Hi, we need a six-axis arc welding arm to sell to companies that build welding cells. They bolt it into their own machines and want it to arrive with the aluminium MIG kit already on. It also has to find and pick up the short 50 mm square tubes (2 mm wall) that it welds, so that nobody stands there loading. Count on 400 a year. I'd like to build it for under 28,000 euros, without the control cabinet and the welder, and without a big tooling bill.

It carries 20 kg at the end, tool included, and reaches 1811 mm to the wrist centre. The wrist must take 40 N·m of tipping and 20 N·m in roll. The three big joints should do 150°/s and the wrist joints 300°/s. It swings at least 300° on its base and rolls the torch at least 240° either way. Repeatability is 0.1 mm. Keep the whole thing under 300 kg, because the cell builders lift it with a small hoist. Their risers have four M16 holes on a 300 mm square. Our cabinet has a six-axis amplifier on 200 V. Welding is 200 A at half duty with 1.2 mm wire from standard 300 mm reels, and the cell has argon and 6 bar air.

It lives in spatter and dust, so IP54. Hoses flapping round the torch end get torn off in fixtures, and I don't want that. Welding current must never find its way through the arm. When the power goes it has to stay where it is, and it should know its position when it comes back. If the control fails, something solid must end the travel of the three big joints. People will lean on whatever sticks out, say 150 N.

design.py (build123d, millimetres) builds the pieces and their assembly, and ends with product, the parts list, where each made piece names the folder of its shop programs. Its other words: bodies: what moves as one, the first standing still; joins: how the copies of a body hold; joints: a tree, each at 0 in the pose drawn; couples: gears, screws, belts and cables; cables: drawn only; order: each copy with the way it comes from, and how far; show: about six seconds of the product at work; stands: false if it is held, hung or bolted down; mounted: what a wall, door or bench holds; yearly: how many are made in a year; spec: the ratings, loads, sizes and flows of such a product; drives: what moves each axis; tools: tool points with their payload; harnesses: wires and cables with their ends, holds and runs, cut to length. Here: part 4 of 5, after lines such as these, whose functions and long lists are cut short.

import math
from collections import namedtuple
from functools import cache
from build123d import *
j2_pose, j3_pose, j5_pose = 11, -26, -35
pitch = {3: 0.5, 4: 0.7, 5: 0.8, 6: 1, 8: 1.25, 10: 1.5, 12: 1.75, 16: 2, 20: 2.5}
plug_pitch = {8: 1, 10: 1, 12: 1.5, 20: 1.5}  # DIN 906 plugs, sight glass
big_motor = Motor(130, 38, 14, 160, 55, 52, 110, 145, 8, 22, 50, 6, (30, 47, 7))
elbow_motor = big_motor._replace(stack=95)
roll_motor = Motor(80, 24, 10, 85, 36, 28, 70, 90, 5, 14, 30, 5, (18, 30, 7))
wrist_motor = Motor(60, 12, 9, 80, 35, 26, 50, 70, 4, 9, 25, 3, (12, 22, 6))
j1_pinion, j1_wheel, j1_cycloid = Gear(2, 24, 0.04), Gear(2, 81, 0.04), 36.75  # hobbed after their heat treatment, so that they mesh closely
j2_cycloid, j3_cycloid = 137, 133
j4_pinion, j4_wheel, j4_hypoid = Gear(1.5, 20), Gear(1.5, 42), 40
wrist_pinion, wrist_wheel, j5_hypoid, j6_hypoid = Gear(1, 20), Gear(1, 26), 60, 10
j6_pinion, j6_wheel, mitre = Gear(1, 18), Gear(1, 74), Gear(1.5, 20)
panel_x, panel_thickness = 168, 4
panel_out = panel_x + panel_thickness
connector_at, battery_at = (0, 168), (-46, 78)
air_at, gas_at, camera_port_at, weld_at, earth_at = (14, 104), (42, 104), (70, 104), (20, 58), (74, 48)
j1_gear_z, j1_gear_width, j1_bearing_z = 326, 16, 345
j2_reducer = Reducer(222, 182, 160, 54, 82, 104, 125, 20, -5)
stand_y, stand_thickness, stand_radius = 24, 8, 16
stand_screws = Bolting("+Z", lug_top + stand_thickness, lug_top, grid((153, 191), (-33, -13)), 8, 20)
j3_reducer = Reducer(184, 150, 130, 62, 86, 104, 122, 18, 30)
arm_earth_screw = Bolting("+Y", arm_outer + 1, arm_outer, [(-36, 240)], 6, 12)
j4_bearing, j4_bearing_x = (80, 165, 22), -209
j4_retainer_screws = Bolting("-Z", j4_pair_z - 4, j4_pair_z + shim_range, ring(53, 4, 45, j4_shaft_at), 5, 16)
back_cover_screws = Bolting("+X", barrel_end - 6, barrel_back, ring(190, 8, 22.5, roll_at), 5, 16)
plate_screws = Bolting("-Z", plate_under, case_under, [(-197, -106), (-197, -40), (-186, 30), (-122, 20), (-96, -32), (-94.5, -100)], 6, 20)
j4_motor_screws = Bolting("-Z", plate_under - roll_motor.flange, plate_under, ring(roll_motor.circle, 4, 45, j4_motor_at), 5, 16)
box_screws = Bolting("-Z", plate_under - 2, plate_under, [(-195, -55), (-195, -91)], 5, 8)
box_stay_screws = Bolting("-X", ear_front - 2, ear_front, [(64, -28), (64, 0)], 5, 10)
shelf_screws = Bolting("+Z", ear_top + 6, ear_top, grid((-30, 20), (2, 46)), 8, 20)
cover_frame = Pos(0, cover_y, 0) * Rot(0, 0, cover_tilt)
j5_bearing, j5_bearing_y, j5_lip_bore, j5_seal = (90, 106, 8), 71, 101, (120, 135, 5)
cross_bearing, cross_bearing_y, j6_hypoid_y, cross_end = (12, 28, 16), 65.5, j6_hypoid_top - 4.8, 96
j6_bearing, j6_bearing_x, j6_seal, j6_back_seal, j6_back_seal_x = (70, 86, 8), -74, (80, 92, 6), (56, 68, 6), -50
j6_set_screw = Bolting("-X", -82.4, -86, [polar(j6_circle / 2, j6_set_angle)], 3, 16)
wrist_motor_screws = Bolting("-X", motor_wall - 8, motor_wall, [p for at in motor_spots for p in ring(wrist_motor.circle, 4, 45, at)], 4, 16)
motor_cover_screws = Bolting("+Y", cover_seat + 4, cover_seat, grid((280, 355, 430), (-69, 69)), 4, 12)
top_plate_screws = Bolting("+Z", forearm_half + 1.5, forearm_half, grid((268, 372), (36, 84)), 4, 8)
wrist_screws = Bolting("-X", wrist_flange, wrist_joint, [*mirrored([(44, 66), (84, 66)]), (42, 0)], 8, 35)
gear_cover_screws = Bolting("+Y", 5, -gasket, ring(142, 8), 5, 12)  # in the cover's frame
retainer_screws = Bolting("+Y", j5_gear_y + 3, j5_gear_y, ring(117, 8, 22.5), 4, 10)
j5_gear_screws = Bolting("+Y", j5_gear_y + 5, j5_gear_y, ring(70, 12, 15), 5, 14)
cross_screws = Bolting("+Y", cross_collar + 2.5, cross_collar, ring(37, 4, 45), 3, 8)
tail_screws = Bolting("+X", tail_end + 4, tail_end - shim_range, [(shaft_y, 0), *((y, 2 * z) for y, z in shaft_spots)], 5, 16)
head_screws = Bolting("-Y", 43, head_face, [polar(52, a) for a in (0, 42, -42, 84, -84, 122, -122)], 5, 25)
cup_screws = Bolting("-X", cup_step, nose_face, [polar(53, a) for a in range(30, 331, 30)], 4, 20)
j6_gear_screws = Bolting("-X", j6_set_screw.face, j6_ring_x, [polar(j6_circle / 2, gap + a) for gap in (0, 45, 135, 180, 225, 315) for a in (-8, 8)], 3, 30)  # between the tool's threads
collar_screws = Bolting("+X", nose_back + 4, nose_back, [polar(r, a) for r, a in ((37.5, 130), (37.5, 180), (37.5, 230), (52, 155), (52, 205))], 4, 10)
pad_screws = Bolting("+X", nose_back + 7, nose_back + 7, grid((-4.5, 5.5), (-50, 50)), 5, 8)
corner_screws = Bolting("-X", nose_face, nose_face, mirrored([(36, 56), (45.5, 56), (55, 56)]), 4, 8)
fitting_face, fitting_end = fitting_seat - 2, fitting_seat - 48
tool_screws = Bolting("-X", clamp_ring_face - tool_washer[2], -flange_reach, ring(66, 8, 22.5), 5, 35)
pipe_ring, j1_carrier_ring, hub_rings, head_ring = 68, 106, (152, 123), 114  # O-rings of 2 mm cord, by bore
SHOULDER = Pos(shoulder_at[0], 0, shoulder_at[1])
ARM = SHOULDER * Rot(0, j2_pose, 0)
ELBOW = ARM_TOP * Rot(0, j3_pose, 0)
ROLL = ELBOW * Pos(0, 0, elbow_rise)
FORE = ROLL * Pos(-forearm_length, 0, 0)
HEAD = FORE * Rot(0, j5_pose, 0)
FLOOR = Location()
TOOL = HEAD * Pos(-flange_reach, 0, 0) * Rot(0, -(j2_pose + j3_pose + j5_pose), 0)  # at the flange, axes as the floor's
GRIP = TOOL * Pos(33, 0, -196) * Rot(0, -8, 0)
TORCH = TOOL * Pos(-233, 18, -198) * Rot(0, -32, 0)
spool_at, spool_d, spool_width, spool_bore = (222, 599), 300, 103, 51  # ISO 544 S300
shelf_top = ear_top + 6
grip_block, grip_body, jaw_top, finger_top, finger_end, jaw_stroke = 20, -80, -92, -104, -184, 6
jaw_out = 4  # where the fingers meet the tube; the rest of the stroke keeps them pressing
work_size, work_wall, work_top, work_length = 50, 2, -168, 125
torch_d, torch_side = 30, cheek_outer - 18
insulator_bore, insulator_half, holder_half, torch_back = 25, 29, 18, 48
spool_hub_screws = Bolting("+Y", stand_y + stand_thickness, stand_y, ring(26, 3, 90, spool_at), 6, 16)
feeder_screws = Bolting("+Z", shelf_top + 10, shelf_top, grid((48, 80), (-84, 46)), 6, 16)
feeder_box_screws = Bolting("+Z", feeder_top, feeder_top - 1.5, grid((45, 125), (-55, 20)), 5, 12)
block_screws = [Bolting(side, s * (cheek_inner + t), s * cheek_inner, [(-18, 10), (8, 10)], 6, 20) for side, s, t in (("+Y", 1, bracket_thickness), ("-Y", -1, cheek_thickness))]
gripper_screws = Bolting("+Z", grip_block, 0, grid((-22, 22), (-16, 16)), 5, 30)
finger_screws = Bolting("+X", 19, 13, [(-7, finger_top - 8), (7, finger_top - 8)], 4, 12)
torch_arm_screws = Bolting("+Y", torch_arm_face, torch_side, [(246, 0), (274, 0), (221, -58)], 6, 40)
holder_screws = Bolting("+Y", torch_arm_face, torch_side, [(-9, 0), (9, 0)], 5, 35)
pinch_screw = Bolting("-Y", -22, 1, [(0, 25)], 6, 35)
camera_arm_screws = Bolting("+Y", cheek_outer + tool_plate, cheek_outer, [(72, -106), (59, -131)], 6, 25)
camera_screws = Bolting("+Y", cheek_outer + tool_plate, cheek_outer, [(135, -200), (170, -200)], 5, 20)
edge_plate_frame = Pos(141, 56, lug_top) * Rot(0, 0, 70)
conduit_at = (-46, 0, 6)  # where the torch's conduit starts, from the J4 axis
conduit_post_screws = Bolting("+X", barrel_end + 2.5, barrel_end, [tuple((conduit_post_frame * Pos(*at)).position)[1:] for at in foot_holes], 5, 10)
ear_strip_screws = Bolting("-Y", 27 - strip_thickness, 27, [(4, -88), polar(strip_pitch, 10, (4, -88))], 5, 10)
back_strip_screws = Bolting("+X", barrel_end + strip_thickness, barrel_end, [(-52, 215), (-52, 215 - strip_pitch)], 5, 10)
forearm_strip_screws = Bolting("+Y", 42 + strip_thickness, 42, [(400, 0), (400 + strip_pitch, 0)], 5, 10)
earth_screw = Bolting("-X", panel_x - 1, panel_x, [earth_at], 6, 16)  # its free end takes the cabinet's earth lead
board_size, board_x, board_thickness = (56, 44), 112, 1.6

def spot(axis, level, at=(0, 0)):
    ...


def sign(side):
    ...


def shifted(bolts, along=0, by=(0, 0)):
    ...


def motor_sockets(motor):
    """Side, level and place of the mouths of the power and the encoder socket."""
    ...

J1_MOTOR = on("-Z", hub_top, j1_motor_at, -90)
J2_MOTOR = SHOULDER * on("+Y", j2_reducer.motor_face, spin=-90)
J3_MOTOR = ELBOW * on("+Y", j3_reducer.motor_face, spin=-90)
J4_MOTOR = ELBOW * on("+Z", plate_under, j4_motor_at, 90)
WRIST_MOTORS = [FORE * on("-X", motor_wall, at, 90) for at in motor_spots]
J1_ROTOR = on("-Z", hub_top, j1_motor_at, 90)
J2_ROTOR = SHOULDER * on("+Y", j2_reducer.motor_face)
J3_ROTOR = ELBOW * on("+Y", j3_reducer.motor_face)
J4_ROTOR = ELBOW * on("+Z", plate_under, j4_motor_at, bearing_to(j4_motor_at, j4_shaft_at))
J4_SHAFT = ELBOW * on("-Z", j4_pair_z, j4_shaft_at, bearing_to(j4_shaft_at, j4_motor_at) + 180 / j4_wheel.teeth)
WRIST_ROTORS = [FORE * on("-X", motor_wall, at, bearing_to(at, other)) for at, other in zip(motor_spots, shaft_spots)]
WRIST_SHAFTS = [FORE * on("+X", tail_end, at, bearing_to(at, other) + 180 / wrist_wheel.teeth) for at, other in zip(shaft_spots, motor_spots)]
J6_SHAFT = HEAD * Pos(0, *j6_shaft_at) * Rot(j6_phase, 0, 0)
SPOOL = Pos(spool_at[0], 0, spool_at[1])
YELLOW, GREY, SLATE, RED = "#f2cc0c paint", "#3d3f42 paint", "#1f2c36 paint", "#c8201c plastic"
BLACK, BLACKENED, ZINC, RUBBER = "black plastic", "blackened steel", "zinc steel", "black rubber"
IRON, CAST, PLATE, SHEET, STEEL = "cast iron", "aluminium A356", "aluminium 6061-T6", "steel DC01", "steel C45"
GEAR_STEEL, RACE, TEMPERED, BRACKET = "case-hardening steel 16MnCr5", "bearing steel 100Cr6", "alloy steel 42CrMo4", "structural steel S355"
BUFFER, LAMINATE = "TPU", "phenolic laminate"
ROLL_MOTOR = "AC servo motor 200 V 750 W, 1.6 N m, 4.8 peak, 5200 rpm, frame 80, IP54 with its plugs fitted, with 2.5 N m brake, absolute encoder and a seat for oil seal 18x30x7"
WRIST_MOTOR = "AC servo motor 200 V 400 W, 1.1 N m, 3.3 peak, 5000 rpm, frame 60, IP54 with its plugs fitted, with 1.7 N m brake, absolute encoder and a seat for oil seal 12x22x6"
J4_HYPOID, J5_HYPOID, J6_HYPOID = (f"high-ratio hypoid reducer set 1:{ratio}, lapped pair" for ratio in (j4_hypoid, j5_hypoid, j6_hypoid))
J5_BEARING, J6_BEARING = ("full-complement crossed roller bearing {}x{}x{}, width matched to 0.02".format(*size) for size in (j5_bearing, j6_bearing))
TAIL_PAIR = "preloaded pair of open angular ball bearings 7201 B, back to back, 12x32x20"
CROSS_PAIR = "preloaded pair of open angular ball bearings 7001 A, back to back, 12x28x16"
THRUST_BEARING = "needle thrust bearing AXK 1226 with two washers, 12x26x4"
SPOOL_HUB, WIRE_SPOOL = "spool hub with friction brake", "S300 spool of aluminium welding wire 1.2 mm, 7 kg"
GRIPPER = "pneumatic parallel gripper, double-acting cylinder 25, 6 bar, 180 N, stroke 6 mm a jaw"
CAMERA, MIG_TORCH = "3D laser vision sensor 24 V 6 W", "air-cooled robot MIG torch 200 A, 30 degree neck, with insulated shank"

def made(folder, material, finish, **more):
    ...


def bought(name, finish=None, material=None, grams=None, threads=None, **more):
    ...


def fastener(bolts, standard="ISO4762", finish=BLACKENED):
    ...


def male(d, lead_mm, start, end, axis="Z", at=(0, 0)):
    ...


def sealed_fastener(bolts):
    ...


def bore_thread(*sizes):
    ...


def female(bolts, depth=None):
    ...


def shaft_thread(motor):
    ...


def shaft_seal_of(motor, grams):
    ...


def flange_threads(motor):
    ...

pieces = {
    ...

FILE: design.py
    "J4 retainer screw": fastener(j4_retainer_screws),
    "J4 key": bought("DIN 6885 key 5x5x20", "steel", STEEL, 4),
    "J4 wheel": made("j4_wheel", GEAR_STEEL, "steel"),
    "J4 shaft nut": bought("ISO4035 M12"),
    "J4 motor plate": made("j4_motor_plate", PLATE, "#4a4d52 anodised"),
    "Motor plate gasket": made("motor_plate_gasket", SHEET, "steel"),
    "Motor plate screw": fastener(plate_screws, "ISO10642"),
    "J4 motor stator": bought(ROLL_MOTOR, "black paint", "electrical steel M400-50A", 1600),
    "J4 motor rotor": bought(ROLL_MOTOR, "steel", STEEL, 600, shaft_thread(roll_motor)),
    "J4 motor brake": bought(ROLL_MOTOR, "black paint", STEEL, 700),
    "J4 motor encoder": bought(ROLL_MOTOR, RED, "PBT-GF30", 150),
    "J4 motor seal": shaft_seal_of(roll_motor, 6),
    "J4 O-ring": bought("ORING 72x2", RUBBER, "rubber NBR"),
    "J4 pinion": made("j4_pinion", GEAR_STEEL, "steel"),
    "End washer": bought("shaft end washer 5.5x18x2", BLACKENED, STEEL, 4),
    "End screw": bought("ISO4762 M5x10"),
    "J4 motor screw": fastener(j4_motor_screws),
    "J4 motor box": made("j4_motor_box", BRACKET, YELLOW),
    "Box screw": fastener(box_screws),
    "Box stay screw": fastener(box_stay_screws),
    "Elbow back cover": made("elbow_back_cover", PLATE, YELLOW),
    "Back cover gasket": made("back_cover_gasket", SHEET, "steel"),
    "Back cover screw": fastener(back_cover_screws),
    "Ear strip screw": fastener(ear_strip_screws, "ISO7380"),
    "Back strip screw": fastener(back_strip_screws, "ISO7380"),
    "Conduit post": made("conduit_post", BRACKET, ZINC),
    "Conduit post screw": fastener(conduit_post_screws),
    "Forearm": made("forearm", CAST, YELLOW),
    "Forearm strip screw": fastener(forearm_strip_screws, "ISO7380"),
    "Motor cover": made("motor_cover", CAST, YELLOW),
    "Motor cover screw": fastener(motor_cover_screws),
    "Forearm top plate": made("forearm_top_plate", SHEET, YELLOW),
    "Top plate screw": fastener(top_plate_screws, "ISO7380"),
    "Wrist motor stator": bought(WRIST_MOTOR, "black paint", "electrical steel M400-50A", 850, flange_threads(wrist_motor)),
    "Wrist motor rotor": bought(WRIST_MOTOR, "steel", STEEL, 350, shaft_thread(wrist_motor)),
    "Wrist motor brake": bought(WRIST_MOTOR, "black paint", STEEL, 400),
    "Wrist motor encoder": bought(WRIST_MOTOR, RED, "PBT-GF30", 100),
    "Wrist motor seal": shaft_seal_of(wrist_motor, 3),
    "Wrist O-ring": bought("ORING 52x2", RUBBER, "rubber NBR"),
    "Wrist pinion": made("wrist_pinion", GEAR_STEEL, "steel"),
    "Wrist pinion washer": bought("shaft end washer 3.4x12x1.5", BLACKENED, STEEL, 1),
    "Wrist pinion screw": bought("ISO4762 M3x10"),
    "Wrist motor screw": sealed_fastener(wrist_motor_screws),
    "Wrist dowel": bought("ISO2338 6x16"),
    "Wrist housing": made("wrist_housing", CAST, YELLOW),
    "Wrist gasket": made("wrist_gasket", SHEET, "steel"),
    "Wrist screw": fastener(wrist_screws),
    "Gear cover": made("gear_cover", CAST, YELLOW),
    "Gear cover gasket": made("gear_cover_gasket", SHEET, "steel"),
    "Gear cover screw": fastener(gear_cover_screws),
    "J5 hypoid pinion": bought(J5_HYPOID, "steel", GEAR_STEEL, 310, male(8, 1.25, 19.5, 25.5)),
    "J6 hypoid pinion": bought(J6_HYPOID, "steel", GEAR_STEEL, 350, male(8, 1.25, 19.5, 25.5)),
    "Neck bearing": bought("needle roller bearing NK 20/16, 20x28x16", "steel", RACE, 27),
    "Tail bearing inner": bought(TAIL_PAIR, "steel", RACE, 28),
    "Tail bearing outer": bought(TAIL_PAIR, "steel", RACE, 46),
    "Tail retainer": made("tail_retainer", BRACKET, "steel"),
    "Tail screw": fastener(tail_screws, "ISO7380"),
    "Tail shim": bought("DIN 988 shim 22x32x0.5", "steel", SHEET, 2),
    "Wrist key": bought("DIN 6885 key 3x3x16", "steel", STEEL, 1),
    "Wrist wheel": made("wrist_wheel", GEAR_STEEL, "steel"),
    "Wrist shaft nut": bought("ISO4035 M8"),
    "J5 bearing inner": bought(J5_BEARING, "steel", RACE, 52),
    "J5 bearing outer": bought(J5_BEARING, "steel", RACE, 80),
    "J6 bearing inner": bought(J6_BEARING, "steel", RACE, 40),
    "J6 bearing outer": bought(J6_BEARING, "steel", RACE, 60),
    "J5 retainer": made("j5_retainer", STEEL, BLACKENED),
    "Retainer screw": fastener(retainer_screws, "ISO10642"),
    "J5 seal": bought("oil seal 120x135x5", RUBBER, "rubber FKM", 28),
    "J5 hub": made("j5_hub", TEMPERED, BLACKENED),
    "J5 wheel shim": made("j5_wheel_shim", SHEET, "steel"),
    "J5 hypoid wheel": bought(J5_HYPOID, "steel", GEAR_STEEL, 430),
    "J5 wheel screw": fastener(j5_gear_screws, "ISO10642"),
    "Cross bearing inner": bought(CROSS_PAIR, "steel", RACE, 16),
    "Cross bearing outer": bought(CROSS_PAIR, "steel", RACE, 26),
    "Cross retainer": made("cross_retainer", STEEL, BLACKENED),
    "Cross screw": fastener(cross_screws, "ISO10642"),
    "Cross shaft": made("cross_shaft", TEMPERED, "steel"),
    "J6 hypoid wheel": bought(J6_HYPOID, "steel", GEAR_STEEL, 125),
    "J6 wheel shim": bought("DIN 988 shim 10x16x0.5", "steel", SHEET, 0.5),
    "Mitre gear": bought("hardened mitre gear of a lapped pair, module 1.5, 20 teeth, D-bore 10", "steel", GEAR_STEEL, 32),
    "Mitre shim": bought("shim 10x20x0.5", "steel", SHEET, 1),
    "Mitre washer": bought("shaft end washer 4.3x14x1", BLACKENED, STEEL, 1),
    "Mitre screw": bought("ISO7380 M4x10"),
    "Wrist head": made("wrist_head", CAST, YELLOW),
    "Head screw": sealed_fastener(head_screws),
    "Head O-ring": bought(f"ORING {head_ring}x2", RUBBER, "rubber NBR"),
    "Blanking screw": fastener(pad_screws),
    "Corner screw": fastener(corner_screws),
    "Pinion bearing": bought("needle roller bearing NK 12/12, 12x19x12", "steel", RACE, 12),
    "Bearing spacer": made("bearing_spacer", STEEL, "steel"),
    "Pinion thrust washer": bought("DIN 988 hardened support washer 12x18x1", "steel", "spring steel", 1),
    "Thrust bearing seat": bought(THRUST_BEARING, "steel", RACE, 6),
    "Thrust bearing washer": bought(THRUST_BEARING, "steel", RACE, 3),
    "J6 pinion shaft": made("j6_pinion_shaft", GEAR_STEEL, "steel"),
    "Conduit bush": made("conduit_bush", "acetal (POM)", "white plastic"),
    "Conduit guard": made("conduit_guard", "mild steel S235", YELLOW),
    "Conduit guard screw": fastener(collar_screws, finish=ZINC),
    "J6 back seal": bought("oil seal 56x68x6", RUBBER, "rubber FKM", 12),
    "J6 gear": made("j6_gear", GEAR_STEEL, "steel"),
    "J6 nut ring": made("j6_nut_ring", TEMPERED, "steel"),
    "J6 gear screw": sealed_fastener(j6_gear_screws),
    "J6 setting screw": bought("set screw with cone point, ISO 4027 M3x16", BLACKENED, TEMPERED, 0.7, male(j6_set_screw.m, pitch[j6_set_screw.m], 0, 1.2 - j6_set_screw.length)),
    "Tool flange": made("tool_flange", TEMPERED, BLACKENED),
    "J6 bearing cup": made("j6_bearing_cup", STEEL, BLACKENED),
    "J6 bearing shim": made("j6_bearing_shim", SHEET, "steel"),
    "Cup screw": fastener(cup_screws),
    "J6 seal": bought("oil seal 80x92x6", RUBBER, "rubber FKM", 18),
    "Forearm plug": bought("DIN 906 screw plug M8x1", BLACKENED, STEEL, 3, male(8, plug_pitch[8], 0, -8)),
    "Spool stand": made("spool_stand", BRACKET, "black paint"),
    "Stand screw": fastener(stand_screws),
    "Spool axle": bought(SPOOL_HUB, "zinc steel", STEEL, 420, female(shifted(spool_hub_screws, by=(-spool_at[0], -spool_at[1])))),
    "Spool hub": bought(SPOOL_HUB, BLACK, "PA6", 230, male(48, 3, stand_y - 20 - spool_width, stand_y - 5 - spool_width, "Y")),
    "Spool hub screw": fastener(spool_hub_screws),
    "Spool": bought(WIRE_SPOOL, BLACK, "PS", 750),
    "Wire coil": bought(WIRE_SPOOL, "aluminium", "aluminium 5052-H32", 7000),
    "Spool nut": bought("hand nut M48x3 for a spool hub", BLACK, "PA6", 30, bore_thread(48, 3, 0, 13)),
    "Liner fitting": bought("insulating quick connector for a wire liner, M14x1", BLACK, "PA6-GF30", 9, male(14, 1, 0, -16)),
    "Liner nut": bought("plastic panel nut M14x1", BLACK, "PA6-GF30", 1, bore_thread(14, 1, 0, 4)),
    "Feeder shelf": made("feeder_shelf", "mild steel S235", "black paint"),
    "Shelf screw": fastener(shelf_screws),
    "Wire feeder": bought("robot wire feeder 24 V 90 W on an insulating base, with gas valve, 5/2 gripper valve and camera socket", BLACK, "PA6-GF30", 4500, female(feeder_box_screws)),
    "Feeder screw": fastener(feeder_screws),
    "Feeder cover": made("feeder_cover", BRACKET, YELLOW),
    "Feeder cover screw": fastener(feeder_box_screws, "ISO7380"),
    "Tool dowel": bought("ISO2338 5x10"),
    "Flange insulator": made("flange_insulator", LAMINATE, BLACK),
    "Insulating sleeve": bought("insulating spacer sleeve for M5, 5.2x7x22", BLACK, "PA6", 0.4),
    "Insulating ring": made("insulating_ring", LAMINATE, BLACK),
    "Tool clamp ring": made("tool_clamp_ring", STEEL, BLACKENED),
    "Tool washer": bought("DIN 6796 conical washer for M5", BLACKENED, "spring steel", 0.7),  # drawn flat
    "Tool bracket": made("tool_bracket", "mild steel S235", SLATE),
    "Tool cheek": made("tool_cheek", "aluminium 5052-H32", SLATE),
    "Tool screw": fastener(tool_screws),
    "Conduit fitting": bought("flanged swivel end for NW29 conduit", "black anodised", PLATE, 60),
    "Gripper block": made("gripper_block", PLATE, "black anodised"),
    "Block screw": fastener(block_screws[0], "ISO7380"),
    "Gripper body": bought(GRIPPER, "black anodised", PLATE, 620, female(gripper_screws)),
    "Gripper guide": bought(GRIPPER, "steel", STEEL, 230),
    "Gripper jaw": bought(GRIPPER, BLACKENED, STEEL, 110, female(finger_screws, finger_screws.face - jaw_out)),
    "Gripper screw": fastener(gripper_screws),
    "Finger": made("finger", PLATE, "black anodised"),
    "Finger screw": bought("ISO4762 M4x12", BLACKENED),
    "Workpiece": bought("square tube 50x50x2, 125 long", "aluminium", "aluminium 6063-T6", 130, prop=True),
    "Torch arm": made("torch_arm", PLATE, "aluminium"),
    "Torch arm screw": fastener(torch_arm_screws),
    "Torch holder": made("torch_holder", PLATE, "black anodised"),
    "Holder screw": fastener(holder_screws),
    "Pinch screw": fastener(pinch_screw, finish=ZINC),
    "Torch": bought(MIG_TORCH, "chrome", "copper", 880),
    "Torch insulator": bought(MIG_TORCH, BLACK, "bakelite", 15),
    "Camera arm": made("camera_arm", PLATE, "black anodised"),
    "Camera arm screw": fastener(camera_arm_screws),
    "Tool nut": bought("ISO4032 M6"),
    "Camera": bought(CAMERA, "white paint", PLATE, 850, female(camera_screws)),
    "Camera hood": bought(CAMERA, BLACK, "ABS", 90),
    "Camera screw": fastener(camera_screws),
}
counts = {
    "Panel screw": 4, "Option screw": 2, "Tie plate screw": 2, "Tie plate nut": 2, "Earth washer": 2, "Connector lever": 2, "Connector screw": 4, "Battery screw": 4, "Cell": 4,
    "Lid screw": 2, "Board screw": 4, "Hose port": 2, "Port nut": 3, "Pipe screw": 4, "J1 stop": 2, "J1 stop screw": 4,
    "J1 carrier screw": 9, "J1 gear screw": 6, "Tube seal": 2, "J1 case screw": 13, "J1 sealed screw": 2, "Main motor stator": 2, "Main motor rotor": 2, "Main motor brake": 2,
    "Main motor encoder": 2, "Motor seal": 3, "Motor O-ring": 3, "J1 motor screw": 4, "Eye bolt": 2, "Oil plug": 10, "Post screw": 2, "Cable plate screw": 2, "Tie strip": 4,
    "Turret strip screw": 2, "Guard screw": 2, "J2 case screw": 16, "J2 motor screw": 4, "J2 carrier screw": 15, "Grease plug": 4, "J3 block screw": 2, "J3 block washer": 2,
    "Arm cable plate": 2, "Arm plate screw": 4, "Duct screw": 4, "J3 carrier screw": 15, "J3 case screw": 12, "J3 stop pin": 2, "J3 buffer": 2,
    "J3 motor screw": 4, "J4 bearing screw": 10, "Spindle screw": 8, "J4 wheel screw": 2, "J4 retainer screw": 4, "Motor plate screw": 6, "End washer": 2,
    "End screw": 2, "J4 motor screw": 4, "Box screw": 2, "Box stay screw": 2, "Back cover screw": 8, "Ear strip screw": 2, "Back strip screw": 2,
    "Conduit post screw": 2, "Forearm strip screw": 2, "Motor cover screw": 6, "Top plate screw": 4, "Wrist motor stator": 2, "Wrist motor rotor": 2,
    "Wrist motor brake": 2, "Wrist motor encoder": 2, "Wrist motor seal": 2, "Wrist O-ring": 2, "Wrist pinion": 2, "Wrist pinion washer": 2, "Wrist pinion screw": 2,
    "Wrist motor screw": 8, "Wrist dowel": 2, "Wrist screw": 5, "Gear cover screw": 8, "Neck bearing": 2, "Tail bearing inner": 2, "Tail bearing outer": 2,
    "Tail screw": 3, "Tail shim": 2, "Wrist key": 2, "Wrist wheel": 2, "Wrist shaft nut": 2, "Retainer screw": 8, "J5 wheel screw": 12, "Cross screw": 4,
    "Mitre gear": 2, "Mitre shim": 2, "Mitre washer": 2, "Mitre screw": 2, "Head screw": 7, "Blanking screw": 4, "Corner screw": 6, "Pinion bearing": 2,
    "Conduit guard screw": 5, "J6 gear": 2, "J6 gear screw": 12, "Cup screw": 11, "Forearm plug": 2, "Stand screw": 4, "Spool hub screw": 3,
    "Shelf screw": 4, "Feeder screw": 4, "Feeder cover screw": 4, "Tool dowel": 8, "Insulating sleeve": 8, "Tool washer": 8, "Tool screw": 8, "Block screw": 4,
    "Gripper jaw": 2, "Gripper screw": 4, "Finger": 2, "Finger screw": 4, "Torch arm screw": 3, "Holder screw": 2, "Camera arm screw": 2, "Tool nut": 5,
    "Camera screw": 2}


def copies(*names):
    return [copy for name in names for copy in ([f"{name}-{k + 1}" for k in range(counts.get(name, 1))] if name in pieces else [name])]


bodies = {
    "base": copies("Base", "Connector panel", "Panel gasket", "Panel screw", "Option screw", "Base tie plate", "Tie plate screw", "Tie plate nut", "Earth washer-1", "Earth screw",
        "Earth nut", "Connector socket", "Connector hood", "Connector screw", "Battery case", "Battery screw", "Cell", "Battery lid", "Lid screw",
        "Battery board", "Board screw", "Hose port", "Camera port", "Port nut", "Weld terminal", "Terminal nut", "Cable pipe", "Pipe O-ring",
        "J1 carrier O-ring", "Pipe screw", "J1 reducer carrier", "J1 carrier screw", "Connector lever", "J1 stop-1", "J1 stop screw-1",
        "J1 stop screw-2"),
    "lower arm": copies("Earth washer-2", "J2 reducer carrier", "Lower arm", "J2 carrier screw", "J2 carrier O-ring", "Arm earth screw", "Grease plug",
        "Stop buffer", "Buffer screw", "Arm cable plate", "Arm plate screw", "Arm duct", "Duct screw", "J3 reducer carrier", "J3 carrier screw",
        "J3 carrier O-ring", "Stop pin", "J3 stop block", "J3 block washer", "J3 block screw"),
    "turret": copies("J1 reducer case", "J1 O-ring", "Centre bearing outer", "Turret", "Tube seal-1", "Cable grommet", "J1 case screw", "J1 sealed screw", "Main motor stator",
        "Main motor brake", "Main motor encoder", "Motor seal-1", "Motor seal-2", "Motor O-ring-1", "Motor O-ring-2", "J1 motor screw", "Eye bolt", "Oil plug-1", "Oil plug-4",
        "Harness post", "Post screw", "Turret cable plate", "Cable plate screw", "Tie strip-1", "Turret strip screw", "Cable guard", "Guard screw",
        "Guard foot screw", "J2 reducer case", "J2 O-ring", "J2 case screw", "J2 motor screw", "Spool stand", "Stand screw", "Spool axle", "Spool hub screw",
        "Liner fitting", "Liner nut", "Oil plug-6", "Oil plug-10", "J1 stop-2", "J1 stop screw-3", "J1 stop screw-4"),
    "J1 centre gear": copies("J1 reducer input", "J1 centre gear", "J1 gear screw", "Centre bearing inner"),
    "elbow": copies("Tube seal-2", "Motor O-ring-3", "Oil plug-2", "Oil plug-5", "Tie strip-2", "Tie strip-3", "J3 reducer case", "J3 O-ring",
        "J3 case screw", "Elbow housing", "J3 motor stator", "J3 motor brake", "J3 motor encoder", "Motor seal-3", "J3 motor screw", "Sight glass", "J4 bearing outer",
        "J4 bearing screw", "J4 seal", "J4 pinion shim", "J4 motor plate", "Motor plate gasket", "Motor plate screw", "J4 motor stator", "J4 motor brake",
        "J4 motor encoder", "J4 motor seal", "J4 O-ring", "J4 motor screw", "J4 motor box", "Box screw", "Box stay screw", "Elbow back cover", "Back cover gasket",
        "Back cover screw", "Ear strip screw", "Back strip screw", "Feeder shelf", "Shelf screw", "Wire feeder", "Feeder screw", "Feeder cover",
        "Feeder cover screw", "Oil plug-7", "J3 stop pin", "J3 buffer", "J4 pinion bearing outer", "J4 retainer", "J4 retainer screw", "Conduit post",
        "Conduit post screw"),
    "J1 rotor": copies("Main motor rotor-1", "J1 pinion", "J1 pinion washer", "J1 pinion screw"),
    "J2 rotor": copies("Main motor rotor-2", "J2 reducer input", "J2 draw bolt"),
    "head": copies("Oil plug-3", "J5 hub", "J5 wheel shim", "J5 hypoid wheel", "J5 wheel screw", "Cross bearing outer", "Wrist head", "Head screw",
        "Head O-ring", "Blanking screw", "Bearing spacer", "Conduit bush", "Conduit guard", "Conduit guard screw", "J6 back seal", "J6 bearing cup",
        "J6 bearing shim", "Cup screw", "J6 seal", "J5 bearing inner", "J6 bearing outer", "Cross retainer", "Cross screw", "Corner screw", "Pinion bearing",
        "Pinion thrust washer", "Thrust bearing seat"),
    "forearm": copies("Tie strip-4", "J4 bearing inner", "J4 spindle", "J4 wheel shim", "J4 hypoid wheel", "Spindle screw", "Forearm", "Forearm strip screw",
        "Motor cover", "Motor cover screw", "Forearm top plate", "Top plate screw", "Wrist motor stator", "Wrist motor brake", "Wrist motor encoder", "Wrist motor seal",
        "Wrist O-ring", "Wrist motor screw", "Wrist dowel", "Wrist housing", "Wrist gasket", "Wrist screw", "Gear cover", "Gear cover gasket",
        "Gear cover screw", "Tail bearing outer", "Tail shim", "J5 retainer", "Retainer screw", "J5 seal", "Forearm plug", "J4 wheel screw", "Spindle dowel",
        "Neck bearing", "Tail retainer", "Tail screw", "J5 bearing outer", "Oil plug-8", "Oil plug-9"),
    "J3 rotor": copies("J3 reducer input", "J3 motor rotor", "J3 draw bolt"),
    "J4 shaft": copies("J4 hypoid pinion", "J4 key", "J4 wheel", "J4 shaft nut", "J4 pinion bearing inner"),
    "J4 rotor": copies("J4 motor rotor", "J4 pinion", "End washer-1", "End screw-1"),
    "cross shaft": copies("End washer-2", "End screw-2", "Cross bearing inner", "Cross shaft", "J6 hypoid wheel", "J6 wheel shim", "Mitre gear-2",
        "Mitre shim-2", "Mitre washer-2", "Mitre screw-2"),
    "J5 rotor": copies("Wrist motor rotor-1", "Wrist pinion-1", "Wrist pinion washer-1", "Wrist pinion screw-1"),
    "J6 rotor": copies("Wrist motor rotor-2", "Wrist pinion-2", "Wrist pinion washer-2", "Wrist pinion screw-2"),
    "J5 shaft": copies("J5 hypoid pinion", "Tail bearing inner-1", "Wrist key-1", "Wrist wheel-1", "Wrist shaft nut-1"),
    "J6 shaft": copies("J6 hypoid pinion", "Tail bearing inner-2", "Wrist key-2", "Wrist wheel-2", "Wrist shaft nut-2"),
    "flange": copies("J6 gear", "J6 nut ring", "J6 gear screw", "J6 setting screw", "Tool flange", "Tool dowel", "Tool bracket", "Tool cheek", "Tool screw", "Conduit fitting", "Gripper block",
        "Block screw", "Gripper body", "Gripper guide", "Gripper screw", "Torch arm", "Torch arm screw", "Torch holder", "Holder screw", "Pinch screw",
        "Torch", "Torch insulator", "Camera arm", "Camera arm screw", "Tool nut", "Camera", "Camera hood", "Camera screw", "J6 bearing inner",
        "Flange insulator", "Insulating sleeve", "Insulating ring", "Tool clamp ring", "Tool washer"),
    "J6 pinion": copies("Mitre gear-1", "Mitre shim-1", "Mitre washer-1", "Mitre screw-1", "J6 pinion shaft", "Thrust bearing washer"),
    "spool": copies("Spool hub", "Spool", "Wire coil", "Spool nut"),
    "jaw": copies("Gripper jaw-1", "Finger-1", "Finger screw-1", "Finger screw-2"),
    "other jaw": copies("Gripper jaw-2", "Finger-2", "Finger screw-3", "Finger screw-4"),
    "work": copies("Workpiece"),
}


# ================================================================ Motion
def point(frame, x=0, y=0, z=0):
    return list((frame * Pos(x, y, z)).position)


def way(frame, *toward):
    """A direction of that frame, given as a side or as x, y, z."""
    return list(((frame * Pos(spot(toward[0], sign(toward[0])) if len(toward) == 1 else Vector(*toward))).position - frame.position).normalized())


def hinge(name, fixed, moving, frame, side, span=None, pose=0, **more):
    return {"name": name, "type": "hinge", "on": fixed, "moves": moving, "at": point(frame), "axis": way(frame, side), **({"range": [a - pose for a in span]} if span else {}), **more}


def geared(follower, driver, ratio, *between, **more):
    return {"follows": follower, "drive": driver, "ratio": ratio, "between": copies(*between), **more}


joints = [
    hinge("J1", "base", "turret", Pos(0, 0, 272), "+Z", (-170, 170)),
    hinge("J2", "turret", "lower arm", SHOULDER * Pos(0, j2_reducer.seat, 0), "+Y", (-160, 100), j2_pose),
    hinge("J3", "lower arm", "elbow", ELBOW * Pos(0, j3_reducer.seat, 0), "+Y", (-85, 175), j3_pose),
    hinge("J4", "elbow", "forearm", ROLL * Pos(j4_bearing_x, 0, 0), "+X", (-200, 200)),
    hinge("J5", "forearm", "head", FORE * Pos(0, j5_bearing_y, 0), "+Y", (-140, 140), j5_pose),
    hinge("J6", "head", "flange", HEAD * Pos(j6_bearing_x, 0, 0), "+X", (-270, 270)),
    hinge("J1 centre gear", "turret", "J1 centre gear", Pos(0, 0, j1_bearing_z), "+Z"),
    hinge("J1 rotor", "turret", "J1 rotor", J1_ROTOR, "-Z"),
    hinge("J2 rotor", "turret", "J2 rotor", J2_ROTOR, "+Z"),
    hinge("J3 rotor", "elbow", "J3 rotor", J3_ROTOR, "+Z"),
    hinge("J4 shaft", "elbow", "J4 shaft", J4_SHAFT, "-Z"),
    hinge("J4 rotor", "elbow", "J4 rotor", J4_ROTOR, "+Z"),
    hinge("J5 shaft", "forearm", "J5 shaft", WRIST_SHAFTS[0], "-Z"),
    hinge("J5 rotor", "forearm", "J5 rotor", WRIST_ROTORS[0], "+Z"),
    hinge("J6 pinion", "head", "J6 pinion", J6_SHAFT * Pos(-40, 0, 0), "+X"),
    hinge("cross shaft", "head", "cross shaft", HEAD * Pos(0, cross_bearing_y, 0), "+Y"),
    hinge("J6 shaft", "forearm", "J6 shaft", WRIST_SHAFTS[1], "-Z"),
    hinge("J6 rotor", "forearm", "J6 rotor", WRIST_ROTORS[1], "+Z"),
    hinge("spool", "turret", "spool", SPOOL, "+Y", holds_by=copies("Spool axle", "Spool hub")),
    {**hinge("jaw", "flange", "jaw", GRIP * Pos(0, 0, jaw_top), "-X", (0, jaw_stroke), jaw_stroke - jaw_out), "type": "slide"},
    {**hinge("other jaw", "flange", "other jaw", GRIP * Pos(0, 0, jaw_top), "+X", (0, jaw_stroke), jaw_stroke - jaw_out), "type": "slide"},
    {**hinge("work", "flange", "work", GRIP * Pos(0, 0, work_top), "-Z", (0, 40)), "type": "slide", "loose": True, "holds_by": copies("Finger-1", "Workpiece")},
]
# The cross shaft's couple holds with J5 at rest; a turn of J5 alone turns J6 by 18/74, which the controller cancels
couples = [
    geared("J1 centre gear", "J1", -j1_cycloid, "J1 reducer input", "J1 reducer carrier", unit=True),
    geared("J1 rotor", "J1 centre gear", -j1_wheel.teeth / j1_pinion.teeth, "J1 pinion", "J1 centre gear"),
    geared("J2 rotor", "J2", j2_cycloid, "J2 reducer input", "J2 reducer carrier", unit=True),
    geared("J3 rotor", "J3", -j3_cycloid, "J3 reducer input", "J3 reducer carrier", unit=True),
    geared("J4 shaft", "J4", j4_hypoid, "J4 hypoid pinion", "J4 hypoid wheel", unit=True),
    geared("J4 rotor", "J4 shaft", -j4_wheel.teeth / j4_pinion.teeth, "J4 pinion", "J4 wheel"),
    geared("J5 shaft", "J5", j5_hypoid, "J5 hypoid pinion", "J5 hypoid wheel", unit=True),
    geared("J5 rotor", "J5 shaft", -wrist_wheel.teeth / wrist_pinion.teeth, "Wrist pinion-1", "Wrist wheel-1"),
    geared("J6 pinion", "J6", -j6_wheel.teeth / j6_pinion.teeth, "J6 pinion shaft", "J6 gear-1"),
    geared("cross shaft", "J6 pinion", 1, "Mitre gear-2", "Mitre gear-1"),
    geared("J6 shaft", "cross shaft", j6_hypoid, "J6 hypoid pinion", "J6 hypoid wheel", unit=True),
    geared("J6 rotor", "J6 shaft", -wrist_wheel.teeth / wrist_pinion.teeth, "Wrist pinion-2", "Wrist wheel-2"),
]
# Motor torque x ratio x efficiency (cycloidal 0.8, hypoid 0.6 to 0.7), and no more than the reducer's rating.
# At J4 to J6 the amplifier holds the peak to a third of what the wheel's screws carry by friction, and at J6 to what the mitre and spur teeth bear.
drives = [
    {"joint": "J1", "by": ["Main motor stator-1", "Main motor rotor-1"], "rated": 980, "peak": 2450, "speed": 195, "brake": True},
    {"joint": "J2", "by": ["Main motor stator-2", "Main motor rotor-2"], "rated": 1200, "peak": 3000, "speed": 175, "brake": True},
    {"joint": "J3", "by": ["J3 motor stator-1", "J3 motor rotor-1"], "rated": 600, "peak": 1500, "speed": 180, "brake": True},
    {"joint": "J4", "by": ["J4 motor stator-1", "J4 motor rotor-1"], "rated": 87, "peak": 220, "speed": 360, "brake": True},
    {"joint": "J5", "by": ["Wrist motor stator-1", "Wrist motor rotor-1"], "rated": 51, "peak": 130, "speed": 360, "brake": True},
    {"joint": "J6", "by": ["Wrist motor stator-2", "Wrist motor rotor-2"], "rated": 30, "peak": 55, "speed": 550, "brake": True, "with": "J5"},
    {"joint": "jaw", "by": ["Gripper guide-1", "Gripper jaw-1"], "rated": 180, "peak": 180, "speed": 60},
    {"joint": "other jaw", "by": ["Gripper guide-1", "Gripper jaw-2"], "rated": 180, "peak": 180, "speed": 60},
]
# Housings are warmed for the bearings that are already tight on their shafts. The seals' rubber oversize isn't drawn
pressed = [
    ("Centre bearing inner", "J1 centre gear"), ("Tube seal-1", "Turret"), ("Cable grommet", "Turret"), ("Tube seal-2", "Elbow back cover"),
    ("J4 seal", "Elbow housing"), ("J5 seal", "Wrist housing"), ("J6 seal", "J6 bearing cup"), ("J6 back seal", "Wrist head"),
    ("J3 stop pin-1", "Elbow housing"), ("J3 stop pin-2", "Elbow housing"), ("J4 pinion bearing inner", "J4 hypoid pinion"), ("Spindle dowel", "J4 spindle"),
    ("Tail bearing inner-1", "J5 hypoid pinion"), ("Tail bearing inner-2", "J6 hypoid pinion"), ("Neck bearing-1", "Wrist housing"), ("Neck bearing-2", "Wrist housing"),
    ("Cross bearing inner", "Cross shaft"), ("J6 hypoid wheel", "Cross shaft"), ("Mitre gear-2", "Cross shaft"), ("Mitre gear-1", "J6 pinion shaft"),
    ("Pinion bearing-1", "Wrist head"), ("Pinion bearing-2", "Wrist head"), ("Wrist dowel-1", "Wrist housing"), ("Wrist dowel-2", "Wrist housing"),
    *zip(copies("Motor seal", "J4 motor seal", "Wrist motor seal"), copies("Main motor stator", "J3 motor stator", "J4 motor stator", "Wrist motor stator")),
    *zip(copies("Tool dowel"), ("Tool flange", *["Flange insulator"] * 2, *["Tool bracket"] * 2, *["Torch arm"] * 2, "Torch holder"))]


# ================================================================ Order of assembly
def put(frame, side, travel, *names):
    """One step for each name, all from the same side; a tuple goes in together."""
    return [{"put": copies(*name) if isinstance(name, tuple) else copies(name), "from": way(frame, side), "travel": travel} for name in names]


def aside(name, first, *later):
    return [{"group": name, "steps": [{"put": copies(*first) if isinstance(first, tuple) else copies(first)}, *(step for some in later for step in some)]}]


def rings(name, k=1):
    return f"{name} inner-{k}", f"{name} outer-{k}"


def servo(name, k=1):
    return tuple(f"{name} motor {part}-{k}" for part in ("stator", "rotor", "brake", "encoder"))


def reducer(name):
    return tuple(f"{name} reducer {part}" for part in ("case", "carrier", "input"))


def wrist_drive(k, name):
    return [*aside(f"{name} motor", servo("Wrist", k), put(FORE, "-X", 40, f"Wrist motor seal-{k}", f"Wrist O-ring-{k}", f"Wrist pinion-{k}", f"Wrist pinion washer-{k}", f"Wrist pinion screw-{k}")),
            {"put": [f"@{name} motor"], "path": [[36 * v for v in way(FORE, "+X")], [100 * v for v in way(FORE, "+Y")]]}]


def wrist_shaft(k, name):
    return [*aside(f"{name} shaft", f"{name} hypoid pinion", put(FORE, "+X", 60, f"Tail shim-{k}", rings("Tail bearing", k)), put(WRIST_SHAFTS[k - 1], "+X", 10, f"Wrist key-{k}")),
            *put(FORE, "+X", 200, f"Neck bearing-{k}", f"@{name} shaft")]


slack_screws = tuple(copies("J6 gear screw")[::6])  # finger-tight, they keep the wheels on the flange until these are set in mesh
niche_screws = {"J1 case screw-7": 60, "J1 case screw-8": 100, "J1 case screw-9": -60}  # how far each comes from the side
order = [
    {"put": copies("Base")},
    *put(FLOOR, "+Z", 70, "J1 stop-1", ("J1 stop screw-1", "J1 stop screw-2")),
    *put(FLOOR, "+Z", 160, "Pipe O-ring", "Cable pipe", "Pipe screw", "J1 carrier O-ring", reducer("J1"), "J1 carrier screw", "J1 O-ring", "J1 centre gear", "J1 gear screw", rings("Centre bearing")),
    *aside("turret", "Turret", put(FLOOR, "-Z", 70, "Tube seal-1", "J1 stop-2", ("J1 stop screw-3", "J1 stop screw-4")),
           put(FLOOR, "+Y", 20, "Oil plug-1"), put(FLOOR, "-Y", 20, "Oil plug-4"), put(FLOOR, "+Z", 20, "Oil plug-6"), put(FLOOR, "+X", 20, "Oil plug-10")),
    *put(FLOOR, "+Z", 80, "@turret"), *({"put": [screw], "path": [[0, 0, 52], [0, out, 0]]} for screw, out in niche_screws.items()),
    *put(FLOOR, "+Z", 52, tuple(screw for screw in copies("J1 case screw") if screw not in niche_screws)), *put(FLOOR, "+Z", 90, "J1 sealed screw"),
    *put(FLOOR, "+Z", 20, "Cable grommet", "Harness post", "Post screw", "Turret cable plate", "Cable plate screw", "Eye bolt"),
    *put(FLOOR, "-Y", 20, "Tie strip-1", "Turret strip screw"),
    *put(FLOOR, "+Y", 100, "J2 O-ring", reducer("J2"), "J2 case screw"),
    *aside("J2 motor", servo("Main", 2), put(FLOOR, "+Y", 70, "Motor seal-2")),
    *put(FLOOR, "-Y", 70, "Motor O-ring-2", "@J2 motor", "J2 motor screw"),
    *aside("J1 motor", servo("Main"), put(FLOOR, "-Z", 70, "Motor seal-1", "Motor O-ring-1", "J1 pinion", "J1 pinion washer", "J1 pinion screw")),
    *put(FLOOR, "+Z", 70, "@J1 motor", "J1 motor screw"),
    *aside("lower arm", "Lower arm", put(ARM, "-Y", 80, "Stop buffer", "Stop pin", "Buffer screw", "J3 stop block", "J3 block washer", "J3 block screw", "J2 carrier O-ring", "J3 carrier O-ring"),
           put(ARM, "+Y", 20, "Arm cable plate", "Arm plate screw", "Earth washer-2", "Arm earth screw")),
    *put(FLOOR, "+Y", 100, "J2 draw bolt", "@lower arm"), *put(FLOOR, "+Y", 45, "J2 carrier screw"),
    *aside("elbow", "Elbow housing",
           put(ELBOW, "+Y", 70, "J3 buffer", "J3 stop pin", "J3 O-ring", reducer("J3"), "J3 case screw"),
           aside("J3 motor", servo("J3"), put(ELBOW, "+Y", 70, "Motor seal-3")),
           put(ELBOW, "-Y", 70, "Tie strip-2", "Ear strip screw", "Motor O-ring-3", "@J3 motor", "J3 motor screw", "Sight glass", "Oil plug-2"),
           put(ELBOW, "+Y", 70, "J3 draw bolt"), put(ELBOW, "+Z", 20, "Oil plug-5"), put(ELBOW, "+X", 20, "Oil plug-7"),
           put(ELBOW, "+X", 130, ("J4 bearing inner", "J4 bearing outer"), "J4 bearing screw"), put(ELBOW, "-X", 160, "J4 seal", "J4 spindle", "Spindle dowel"),
           put(ELBOW, "+X", 130, "J4 wheel shim", "J4 hypoid wheel", "J4 wheel screw"),
           aside("J4 shaft", "J4 hypoid pinion", put(ELBOW, "-Z", 80, "J4 pinion shim", rings("J4 pinion bearing")), put(J4_SHAFT, "+X", 10, "J4 key")),
           put(ELBOW, "-Z", 125, "@J4 shaft"), put(ELBOW, "-Z", 45, "J4 retainer", "J4 retainer screw", "J4 wheel", "J4 shaft nut")),
    *put(FLOOR, "-Y", 40, "@elbow"), *put(FLOOR, "+Y", 45, "J3 carrier screw", "Grease plug"),
    *aside("forearm", "Forearm", [{"put": ["Tie strip-4"], "path": [[80 * v for v in way(FORE, "-X")], [90 * v for v in way(FORE, "+Y")]]}], put(FORE, "+Y", 70, "Forearm strip screw"),
           wrist_drive(1, "J5"), wrist_drive(2, "J6"), put(FORE, "-X", 50, "Wrist motor screw"), put(FORE, "+Z", 20, "Forearm plug-1"), put(FORE, "-Z", 20, "Forearm plug-2")),
    *put(FORE, "-X", 30, "@forearm"), *put(ELBOW, "+X", 130, "Spindle screw"),
    *put(ELBOW, "-Z", 45, "Motor plate gasket", "J4 motor plate", "Motor plate screw"),
    *aside("J4 motor", servo("J4"), put(ELBOW, "+Z", 50, "J4 motor seal", "J4 O-ring", "J4 pinion", "End washer-1", "End screw-1")),
    *put(ELBOW, "-Z", 45, "@J4 motor"), *put(ELBOW, "-Z", 200, "J4 motor screw"), *put(ELBOW, "-X", 150, "J4 motor box"), *put(ELBOW, "-Z", 20, "Box screw"), *put(ELBOW, "-X", 20, "Box stay screw"),
    *aside("back cover", "Elbow back cover", put(ELBOW, "-X", 30, "Tube seal-2")),
    *put(ELBOW, "+X", 30, "Back cover gasket", "@back cover", "Back cover screw", "Tie strip-3", "Back strip screw", "Conduit post", "Conduit post screw"),
    *aside("flange", "Tool flange", put(HEAD, "+X", 40, rings("J6 bearing"), "J6 gear-1", "J6 gear-2", "J6 nut ring"), put(HEAD, "-X", 50, slack_screws, "Tool dowel-1")),
    *aside("head", "Wrist head", put(HEAD, "-X", 60, "Conduit bush", "J6 back seal", "Pinion bearing-1", "Bearing spacer", "Pinion bearing-2", "Pinion thrust washer", "J6 pinion shaft"),
           [{"put": copies(*names), "path": [[18 * v for v in way(HEAD, "+X")], [50 * v for v in way(HEAD, "+Y")]]}
            for names in (("Thrust bearing seat", "Thrust bearing washer"), ("Mitre shim-1",), ("Mitre gear-1",), ("Mitre washer-1",), ("Mitre screw-1",))],
           put(HEAD, "-X", 50, "@flange", "J6 bearing shim", "J6 bearing cup", "Cup screw", "J6 seal", "Corner screw"),
           put(HEAD, "-X", 50, "J6 setting screw", tuple(screw for screw in copies("J6 gear screw") if screw not in slack_screws)), put(HEAD, "+Z", 20, "Oil plug-3"), put(HEAD, "+Y", 20, "Head O-ring")),
    *aside("J5 hub", "J5 hub", put(HEAD, "+Y", 40, rings("Cross bearing"), "Cross retainer", "Cross screw", "Cross shaft"), put(HEAD, "-Y", 30, "Mitre shim-2", "Mitre gear-2", "Mitre washer-2", "Mitre screw-2")),
    *aside("wrist", "Wrist housing", put(FORE, "+Y", 60, rings("J5 bearing"), "J5 retainer", "Retainer screw"), put(FORE, "-Y", 60, "J5 seal", "@J5 hub"),
           put(FORE, "+Y", 60, "J5 wheel shim", "J5 hypoid wheel", "J5 wheel screw", "J6 wheel shim", "J6 hypoid wheel", "End washer-2", "End screw-2"), wrist_shaft(1, "J5"), wrist_shaft(2, "J6"),
           put(FORE, "+X", 40, "Tail retainer", "Tail screw", "Wrist wheel", "Wrist shaft nut"),
           put(FORE * cover_frame, "+Y", 40, "Gear cover gasket", "Gear cover", "Gear cover screw", ("Oil plug-8", "Oil plug-9")), put(FORE, "+X", 30, "Wrist dowel", "Wrist gasket")),
    *put(FORE, "-X", 40, "@wrist", "Wrist screw"), *put(HEAD, "-Y", 40, "@head", "Head screw"), *put(HEAD, "+X", 20, "Conduit guard", "Conduit guard screw", "Blanking screw"),
    *put(ELBOW, "+Z", 30, "Feeder shelf", "Shelf screw", "Wire feeder", "Feeder screw"),
    *aside("tool bracket", "Tool bracket", put(TOOL, "+Y", 15, ("Tool dowel-4", "Tool dowel-5"))),
    *put(HEAD, "-X", 35, "Flange insulator", ("Tool dowel-2", "Tool dowel-3"), "@tool bracket", "Tool cheek", "Conduit fitting"),
    *put(HEAD, "-X", 55, "Insulating sleeve", "Insulating ring", "Tool clamp ring", "Tool washer", "Tool screw"),
    *aside("torch arm", "Torch arm", put(TOOL, "-Y", 15, ("Tool dowel-6", "Tool dowel-7"))),
    *put(TOOL, "+Y", 30, "@torch arm", "Torch arm screw", "Camera arm", "Camera arm screw"), *put(TOOL, "-Y", 15, "Tool nut", "Torch holder"), *put(TOOL, "+Y", 30, "Holder screw"),
    *put(TORCH, "-X", 80, "Tool dowel-8", ("Torch", "Torch insulator")), *put(TORCH, "-Y", 40, "Pinch screw"),
    *aside("gripper", ("Gripper body", "Gripper guide", "Gripper jaw"), put(GRIP, "+Z", 40, "Gripper block", "Gripper screw"),
           put(GRIP, "+X", 20, "Finger-1", ("Finger screw-1", "Finger screw-2")), put(GRIP, "-X", 20, "Finger-2", ("Finger screw-3", "Finger screw-4"))),
    *put(GRIP, "-Z", 80, "@gripper"), *put(GRIP, "+Y", 20, ("Block screw-1", "Block screw-2")), *put(GRIP, "-Y", 20, ("Block screw-3", "Block screw-4"), ("Camera", "Camera hood")), *put(TOOL, "+Y", 30, "Camera screw"),
    *aside("panel", "Connector panel",
           put(FLOOR, "+X", 80, ("Connector socket", "Connector hood", "Connector lever")), put(FLOOR, "+X", 12, "Connector screw"),
           put(FLOOR, "+X", 80, "Battery case", "Battery screw", "Cell", "Battery lid", "Lid screw", "Hose port", "Camera port", "Weld terminal"),
           put(FLOOR, "-X", 30, "Port nut", "Terminal nut", "Earth washer-1", "Earth screw", "Battery board", "Board screw", "Base tie plate"),
           put(FLOOR, "+X", 20, "Tie plate screw", "Option screw", "Earth nut"), put(FLOOR, "-X", 20, "Tie plate nut")),
    *put(FLOOR, "+X", 120, "Panel gasket", "@panel", "Panel screw"),
    *put(FLOOR, "+Z", 220, "Cable guard"), *put(FLOOR, "+X", 20, "Guard screw"), {"put": copies("Guard foot screw"), "path": [[0, 0, 100], [40, 0, 0], [0, 150, 0]]},
    *put(ARM, "+Y", 60, "Arm duct", "Duct screw"),

    *put(FORE, "+Y", 40, "Motor cover", "Motor cover screw"), *put(FORE, "+Z", 20, "Forearm top plate", "Top plate screw"), *put(ELBOW, "+Z", 220, "Feeder cover", "Feeder cover screw"),
    *put(FLOOR, "+Z", 30, "Spool stand", "Stand screw", "Liner fitting"), *put(FLOOR, "-Z", 20, "Liner nut"),
    *put(FLOOR, "-Y", 20, ("Spool axle", "Spool hub")), *put(FLOOR, "+Y", 20, "Spool hub screw"), *put(FLOOR, "-Y", 130, ("Spool", "Wire coil"), "Spool nut"),
    *put(GRIP, "-Z", 40, "Workpiece"),
]

# ================================================================ Wiring
# Controller, welder and stop buttons stand in cabinets of their own; the stop circuit there cuts the amplifiers and drops the brakes.
# Through the base connector:
#   200 V three-phase from six amplifiers: J1, J2 12 A; J3 6.5 A; J4 4 A; J5, J6 2.6 A (peaks three times that), each with its earth
#   90 V, 0.4 A to each brake, beside its motor's wires;  5 V, 0.3 A and a serial pair to each encoder, in a screened cable
#   24 V, 3.8 A from the welder to the feeder's motor, 0.2 A to its gas valve and to the gripper's valve, and the feeder's tacho
# 6 V from the four cells, fused on the battery board, keeps the encoders counting.
# Through the panel's own fittings: welding current (200 A), argon, air at 6 bar, and 24 V, 0.25 A and data for the camera.
# The welding current returns from the work straight to the welder; spool, wire guide, feeder and torch are insulated from the arm.
# The gripper's valve grips when it has no current. The cabinets fuse every rail.
# The plugs on the motors are bought to IP54, as the motors are.
def socket(copy, by, frame, side, level, at=(0, 0), **more):
    return {"on": copy, "by": by, "at": point(frame, *spot(side, level, at)), "out": way(frame, side), **more}


def hold(frame, at, along, tie=None):
    return {"at": point(frame, *at), "along": way(frame, *along), **({"tie": tie} if tie else {})}


def covered(cover, *via):
    return {"via": list(via), "cover": cover}


servos = [  # name, copy, sizes, place, power plug, wire, amps, way out of the angled plugs
    ("Main", 1, big_motor, J1_MOTOR, "M23 6", 2.5, 12, way(FLOOR, "-Z")),
    ("Main", 2, big_motor, J2_MOTOR, "M23 6", 2.5, 12, way(FLOOR, "+X")),
    ("J3", 1, elbow_motor, J3_MOTOR, "M23 6", 1, 6.5, way(ELBOW, "+Y")),
    ("J4", 1, roll_motor, J4_MOTOR, "M17 6", 0.5, 4, way(ELBOW, "-X")),
    ("Wrist", 1, wrist_motor, WRIST_MOTORS[0], "M17 6", 0.5, 2.6, None),
    ("Wrist", 2, wrist_motor, WRIST_MOTORS[1], "M17 6", 0.5, 2.6, None)]
power_cores = [("U", "red"), ("V", "white"), ("W", "black"), ("PE", "green-yellow"), ("BK+", "yellow"), ("BK-", "blue")]
encoder_cores = [("+5V", "red", 0.3), ("0V", "black", 0.3), ("SD+", "blue", 0.02), ("SD-", "white", 0.02), ("VBAT", "orange", 0.001), ("GND", "grey", 0.001)]
feeder_cores = [("FEED+", "red", 3.8), ("FEED-", "black", 3.8), ("GAS", "blue", 0.2), ("GRIP", "white", 0.2), ("VALVES-", "brown", 0.4), ("TACHO", "grey", 0.02)]
servo_ends, servo_wires, encoder_cables = {}, [], []
for n, (name, k, motor, place, plug_kind, size, amps, leaves) in enumerate(servos, 1):
    for end, part, by, mouth in zip("me", ("encoder" if motor is wrist_motor else "brake", "encoder"), (plug_kind, "M12 8"), motor_sockets(motor)):
        servo_ends[f"{end}{n}"] = socket(f"{name} motor {part}-{k}", by, place, *mouth, keyed=f"sleeve marked J{n}", **({"exit": leaves} if leaves else {}))
    for p, (net, colour) in enumerate(power_cores, 1):
        servo_wires.append([net if net == "PE" else f"J{n} {net}", f"base.{12 * n - 12 + p}", f"m{n}.{p}", f"{size if p < 5 else 0.5} mm2 PTFE flex 600 V {colour}", amps if p < 4 else 0.4 * (p > 4)])
    servo_wires += [[net, f"backup.{2 * n - 1 + p}", f"base.{12 * n - 1 + p}", f"AWG26 {colour}", load] for p, (net, colour, load) in enumerate(encoder_cores[4:])]
    encoder_cables.append({"kind": "6x0.25 screened robot cable, twisted pairs", "d": 5, "from": "base", "to": f"e{n}",
                           "cores": [[net if p > 4 else f"J{n} {net}", str(12 * n - 6 + p), str(p), colour, load] for p, (net, colour, load) in enumerate(encoder_cores, 1)]})

fitting_x, feeder_under = panel_out - 16, shelf_top + 4
weld_amps = 140  # 200 A at half duty, given as the steady current that heats as much
harnesses = [
    {"name": "Arm", "after": "Camera screw-1",  # its ends on the panel are made while that is still open
     "ends": {
         "base": socket("Connector hood-1", "heavy-duty 108", FLOOR, "-X", panel_x - 8, connector_at, drawn="Connector socket-1", amps=16, fitted_in_place=True),
         "backup": {"board": "Battery board-1", "ref": "J2"},
         "earth": {**socket("Earth screw-1", "ring M6", FLOOR, "-X", earth_screw.seat, earth_at), "out": way(FLOOR, "+Z"), "row": way(FLOOR, "-X")},
         "arm earth": {**socket("Arm earth screw-1", "ring M6", ARM, "+Y", arm_earth_screw.seat, *arm_earth_screw.spots), "out": way(ARM, 0.5, 0, -0.87), "row": way(ARM, "+Y")},
         "air in": socket("Hose port-1", "fitting", FLOOR, "-X", fitting_x, air_at),
         "gas in": socket("Hose port-2", "fitting", FLOOR, "-X", fitting_x, gas_at),
         "camera in": socket("Camera port-1", "mould", FLOOR, "-X", fitting_x, camera_port_at),
         "weld in": socket("Weld terminal-1", "screw", FLOOR, "-X", fitting_x, weld_at, amps=200, mm2=70),
         **servo_ends,
         "feeder": socket("Wire feeder-1", "M17 6", ELBOW, "-Z", feeder_under, (112, -22)),
         "weld": socket("Wire feeder-1", "screw", ELBOW, "-Z", feeder_under, (134, 14), amps=200, mm2=70),
         "camera": socket("Wire feeder-1", "M12 8", ELBOW, "-Z", feeder_under, (136, -12)),
         "gas": socket("Wire feeder-1", "fitting", ELBOW, "-Z", feeder_under, (136, -36)),
         "air": socket("Wire feeder-1", "fitting", ELBOW, "-Z", feeder_under, (112, 8))},
     "holds": {
         "foot": {**hold(FLOOR, (60, 0, 105), (-1, 0, 0), "Base tie plate-1"), "after": "@panel"},  # it comes with the panel
         "post": hold(FLOOR, (0, 0, 403), (0, 0, 1), "Harness post-1"),
         "front": hold(FLOOR, (68, -184, 361), (-1, 0, 0), "Tie strip-1"),
         "edge": hold(edge_plate_frame, (76, 20, 0), (1, 0, -0.4), "Turret cable plate-1"),
         "arm low": hold(ARM, (0, 238, 153), (0, -0.5, 0.87), "Arm cable plate-1"),
         "arm high": hold(ARM, (0, 238, 667), (0, 0.5, 0.87), "Arm cable plate-2"),
         "box": hold(ELBOW, (-238, 29, 55), (1, -1, 0), "J4 motor box-1"),
         "fork": hold(ELBOW, (-74, 0, -66), (0.7, 0, -0.7)),
         "ear": hold(ELBOW, (92, 14, -72), (1, 0, 0.3), "Tie strip-2"),
         "fan": hold(ELBOW, (136, -6, 12), (-0.15, 0, 1)),
         "back": hold(ELBOW, (-76, -52, 147), (0, 0, 1), "Tie strip-3"),
         "bay": hold(FORE, (490, 52, 0), (-1, 0, 0), "Tie strip-4")},
     "runs": [
         ["base", 130, "foot"],
         covered("black sleeve", "base", 200, [95, -45, 160], [60, -50, 115], "backup"),
         ["earth", 175, [140, 55, 82], "foot"],
         ["air in", 105, "foot"], ["gas in", 115, "foot"], ["camera in", 135, "foot"], ["weld in", 114, "foot"],
         covered("black sleeve", "foot", 480, [-4, 0, 170], [0, 0, 240], [0, 0, 360], "post"),
         covered("black braid", "post", 368, [30, -14, 455], [92, -56, 450], [122, -140, 420], [108, -184, 372], "front"),
         covered("black sleeve", "front", 237, [6, -205, 410], "m1"),
         ["front", 312, [16, -200, 400], [28, -200, 500], [24, -190, 570], "e1"],
         covered("black sleeve", "front", 223, [-40, -192, 380], "m2"),
         ["front", 258, [-40, -220, 390], "e2"],
         covered("grey braid", "post", 315, [48, 42, 474], [112, 84, 430], "edge"),
         covered("grey braid", "edge", 750, [130, 240, 320], [0, 310, 315], [-130, 325, 410], [-145, 305, 550], "arm low"),
         covered("grey braid", "arm low", 526, point(ARM, 0, 226, 280), point(ARM, 0, 226, 550), "arm high"),
         ["arm low", 95, point(ARM, -14, 220, 200), "arm earth"],
         covered("grey braid", "arm high", 685, point(ARM, -40, 290, 780), point(ARM, -170, 285, 850), point(ARM, -290, 200, 820), point(ARM, -295, 95, 750), "box"),
         covered("black sleeve", "box", 135, point(ELBOW, -194, -8, 20), "m4"),
         ["box", 175, point(ELBOW, -196, -18, 10), "e4"],
         covered("black braid", "box", 245, point(ELBOW, -150, -12, 42), "fork"),
         covered("black sleeve", "fork", 150, point(ELBOW, -26, -8, -108), "m3"),
         ["fork", 190, point(ELBOW, -40, -30, -95), point(ELBOW, -26, -90, -82), "e3"],
         covered("black braid", "fork", 185, point(ELBOW, 10, 4, -92), "ear"),
         covered("black braid", "ear", 114, point(ELBOW, 136, 4, -36), "fan"),
         ["fan", 74, "feeder"], ["fan", 125, "weld"], ["fan", 80, "camera"], ["fan", 130, "gas"], ["fan", 130, "air"],
         covered("black braid", "box", 262, point(ELBOW, -160, -26, 68), point(ELBOW, -92, -36, 70), "back"),
         covered("black braid", "back", 490, point(ELBOW, -54, -46, 200), point(ELBOW, -50, -14, 230), point(ROLL, -100, 0, -17), point(ROLL, -240, 12, -12), "bay"),
         ["bay", 75, "m5"], ["bay", 100, "e5"], ["bay", 90, "m6"], ["bay", 90, "e6"]],
     "wires": [*servo_wires, ["PE", "base.79", "earth.1", "2.5 mm2 green-yellow", 0], ["PE", "base.80", "arm earth.1", "2.5 mm2 PTFE flex 600 V green-yellow", 0],
               *[["WELD", "weld in.1", "weld.1", "25 mm2 silicone flex black", weld_amps / 2]] * 2],  # two thin leads bear J1's twist; a twin ferrule joins them at each end
     "cables": [
         *encoder_cables,
         {"kind": "6x0.5 robot cable", "d": 6.7, "from": "base", "to": "feeder", "cores": [[net, str(72 + p), str(p), colour, load] for p, (net, colour, load) in enumerate(feeder_cores, 1)]},
         {"kind": "screened robot camera cable", "d": 5.5, "from": "camera in", "to": "camera", "amps": 0.25},
         {"kind": "PU hose 6x4", "d": 6, "from": "gas in", "to": "gas"},
         {"kind": "PU hose 6x4", "d": 6, "from": "air in", "to": "air"}]},
    {"name": "Battery", "after": "Board screw-1",
     "ends": {"cells": socket("Battery case-1", "lead", FLOOR, "-X", board_x + 6, (battery_at[0], battery_at[1] - 27)), "board": {"board": "Battery board-1", "ref": "J1"}},
     "runs": [["cells", 65, [86, battery_at[0], 50], "board"]],
     "wires": [["+6V", "cells.1", "board.1", "AWG24 red", 0.01], ["GND", "cells.2", "board.2", "AWG24 black", 0.01]]},
    {"name": "Tool", "after": "Panel screw-1",
     "ends": {name: {**end, "fitted_in_place": True} for name, end in {
         "wire out": socket("Wire feeder-1", "fitting", ROLL, "-X", 14),
         "weld out": socket("Wire feeder-1", "screw", ROLL, "-X", 32, (21, -4), amps=200, mm2=50),
         "gas out": socket("Wire feeder-1", "fitting", ROLL, "-X", 32, (-21, -2)),
         "air out": socket("Wire feeder-1", "fitting", ROLL, "-X", 32, (-16, 16)),
         "air back": socket("Wire feeder-1", "fitting", ROLL, "-X", 32, (21, 17)),
         "port": socket("Wire feeder-1", "M12 8", ROLL, "-X", 32, (4, 23)),
         "torch": socket("Torch-1", "screw", TORCH, "-Z", 0.5 - torch_d / 2, (insulator_half + 9, 0), amps=200, mm2=50),
         "torch wire": socket("Torch-1", "fitting", TORCH, "+X", torch_back),
         "torch gas": socket("Torch-1", "fitting", TORCH, "-Z", 0.5 - torch_d / 2, (-insulator_half - 9, 0)),
         "grip": socket("Gripper body-1", "fitting", GRIP, "-X", -30, (0, -56)),
         "release": socket("Gripper body-1", "fitting", GRIP, "-X", -30, (0, -34)),
         "camera": socket("Camera-1", "M12 8", TOOL, "+Z", -164, (140, 0), exit=way(TOOL, "-X"))}.items()},
     "holds": {
         "gather": hold(ROLL, conduit_at, (-1, 0, 0), "Conduit post-1"),
         "flange": {**hold(HEAD, (fitting_end + 6, 0, 0), (-1, 0, 0)), "by": "Conduit fitting-1"}},
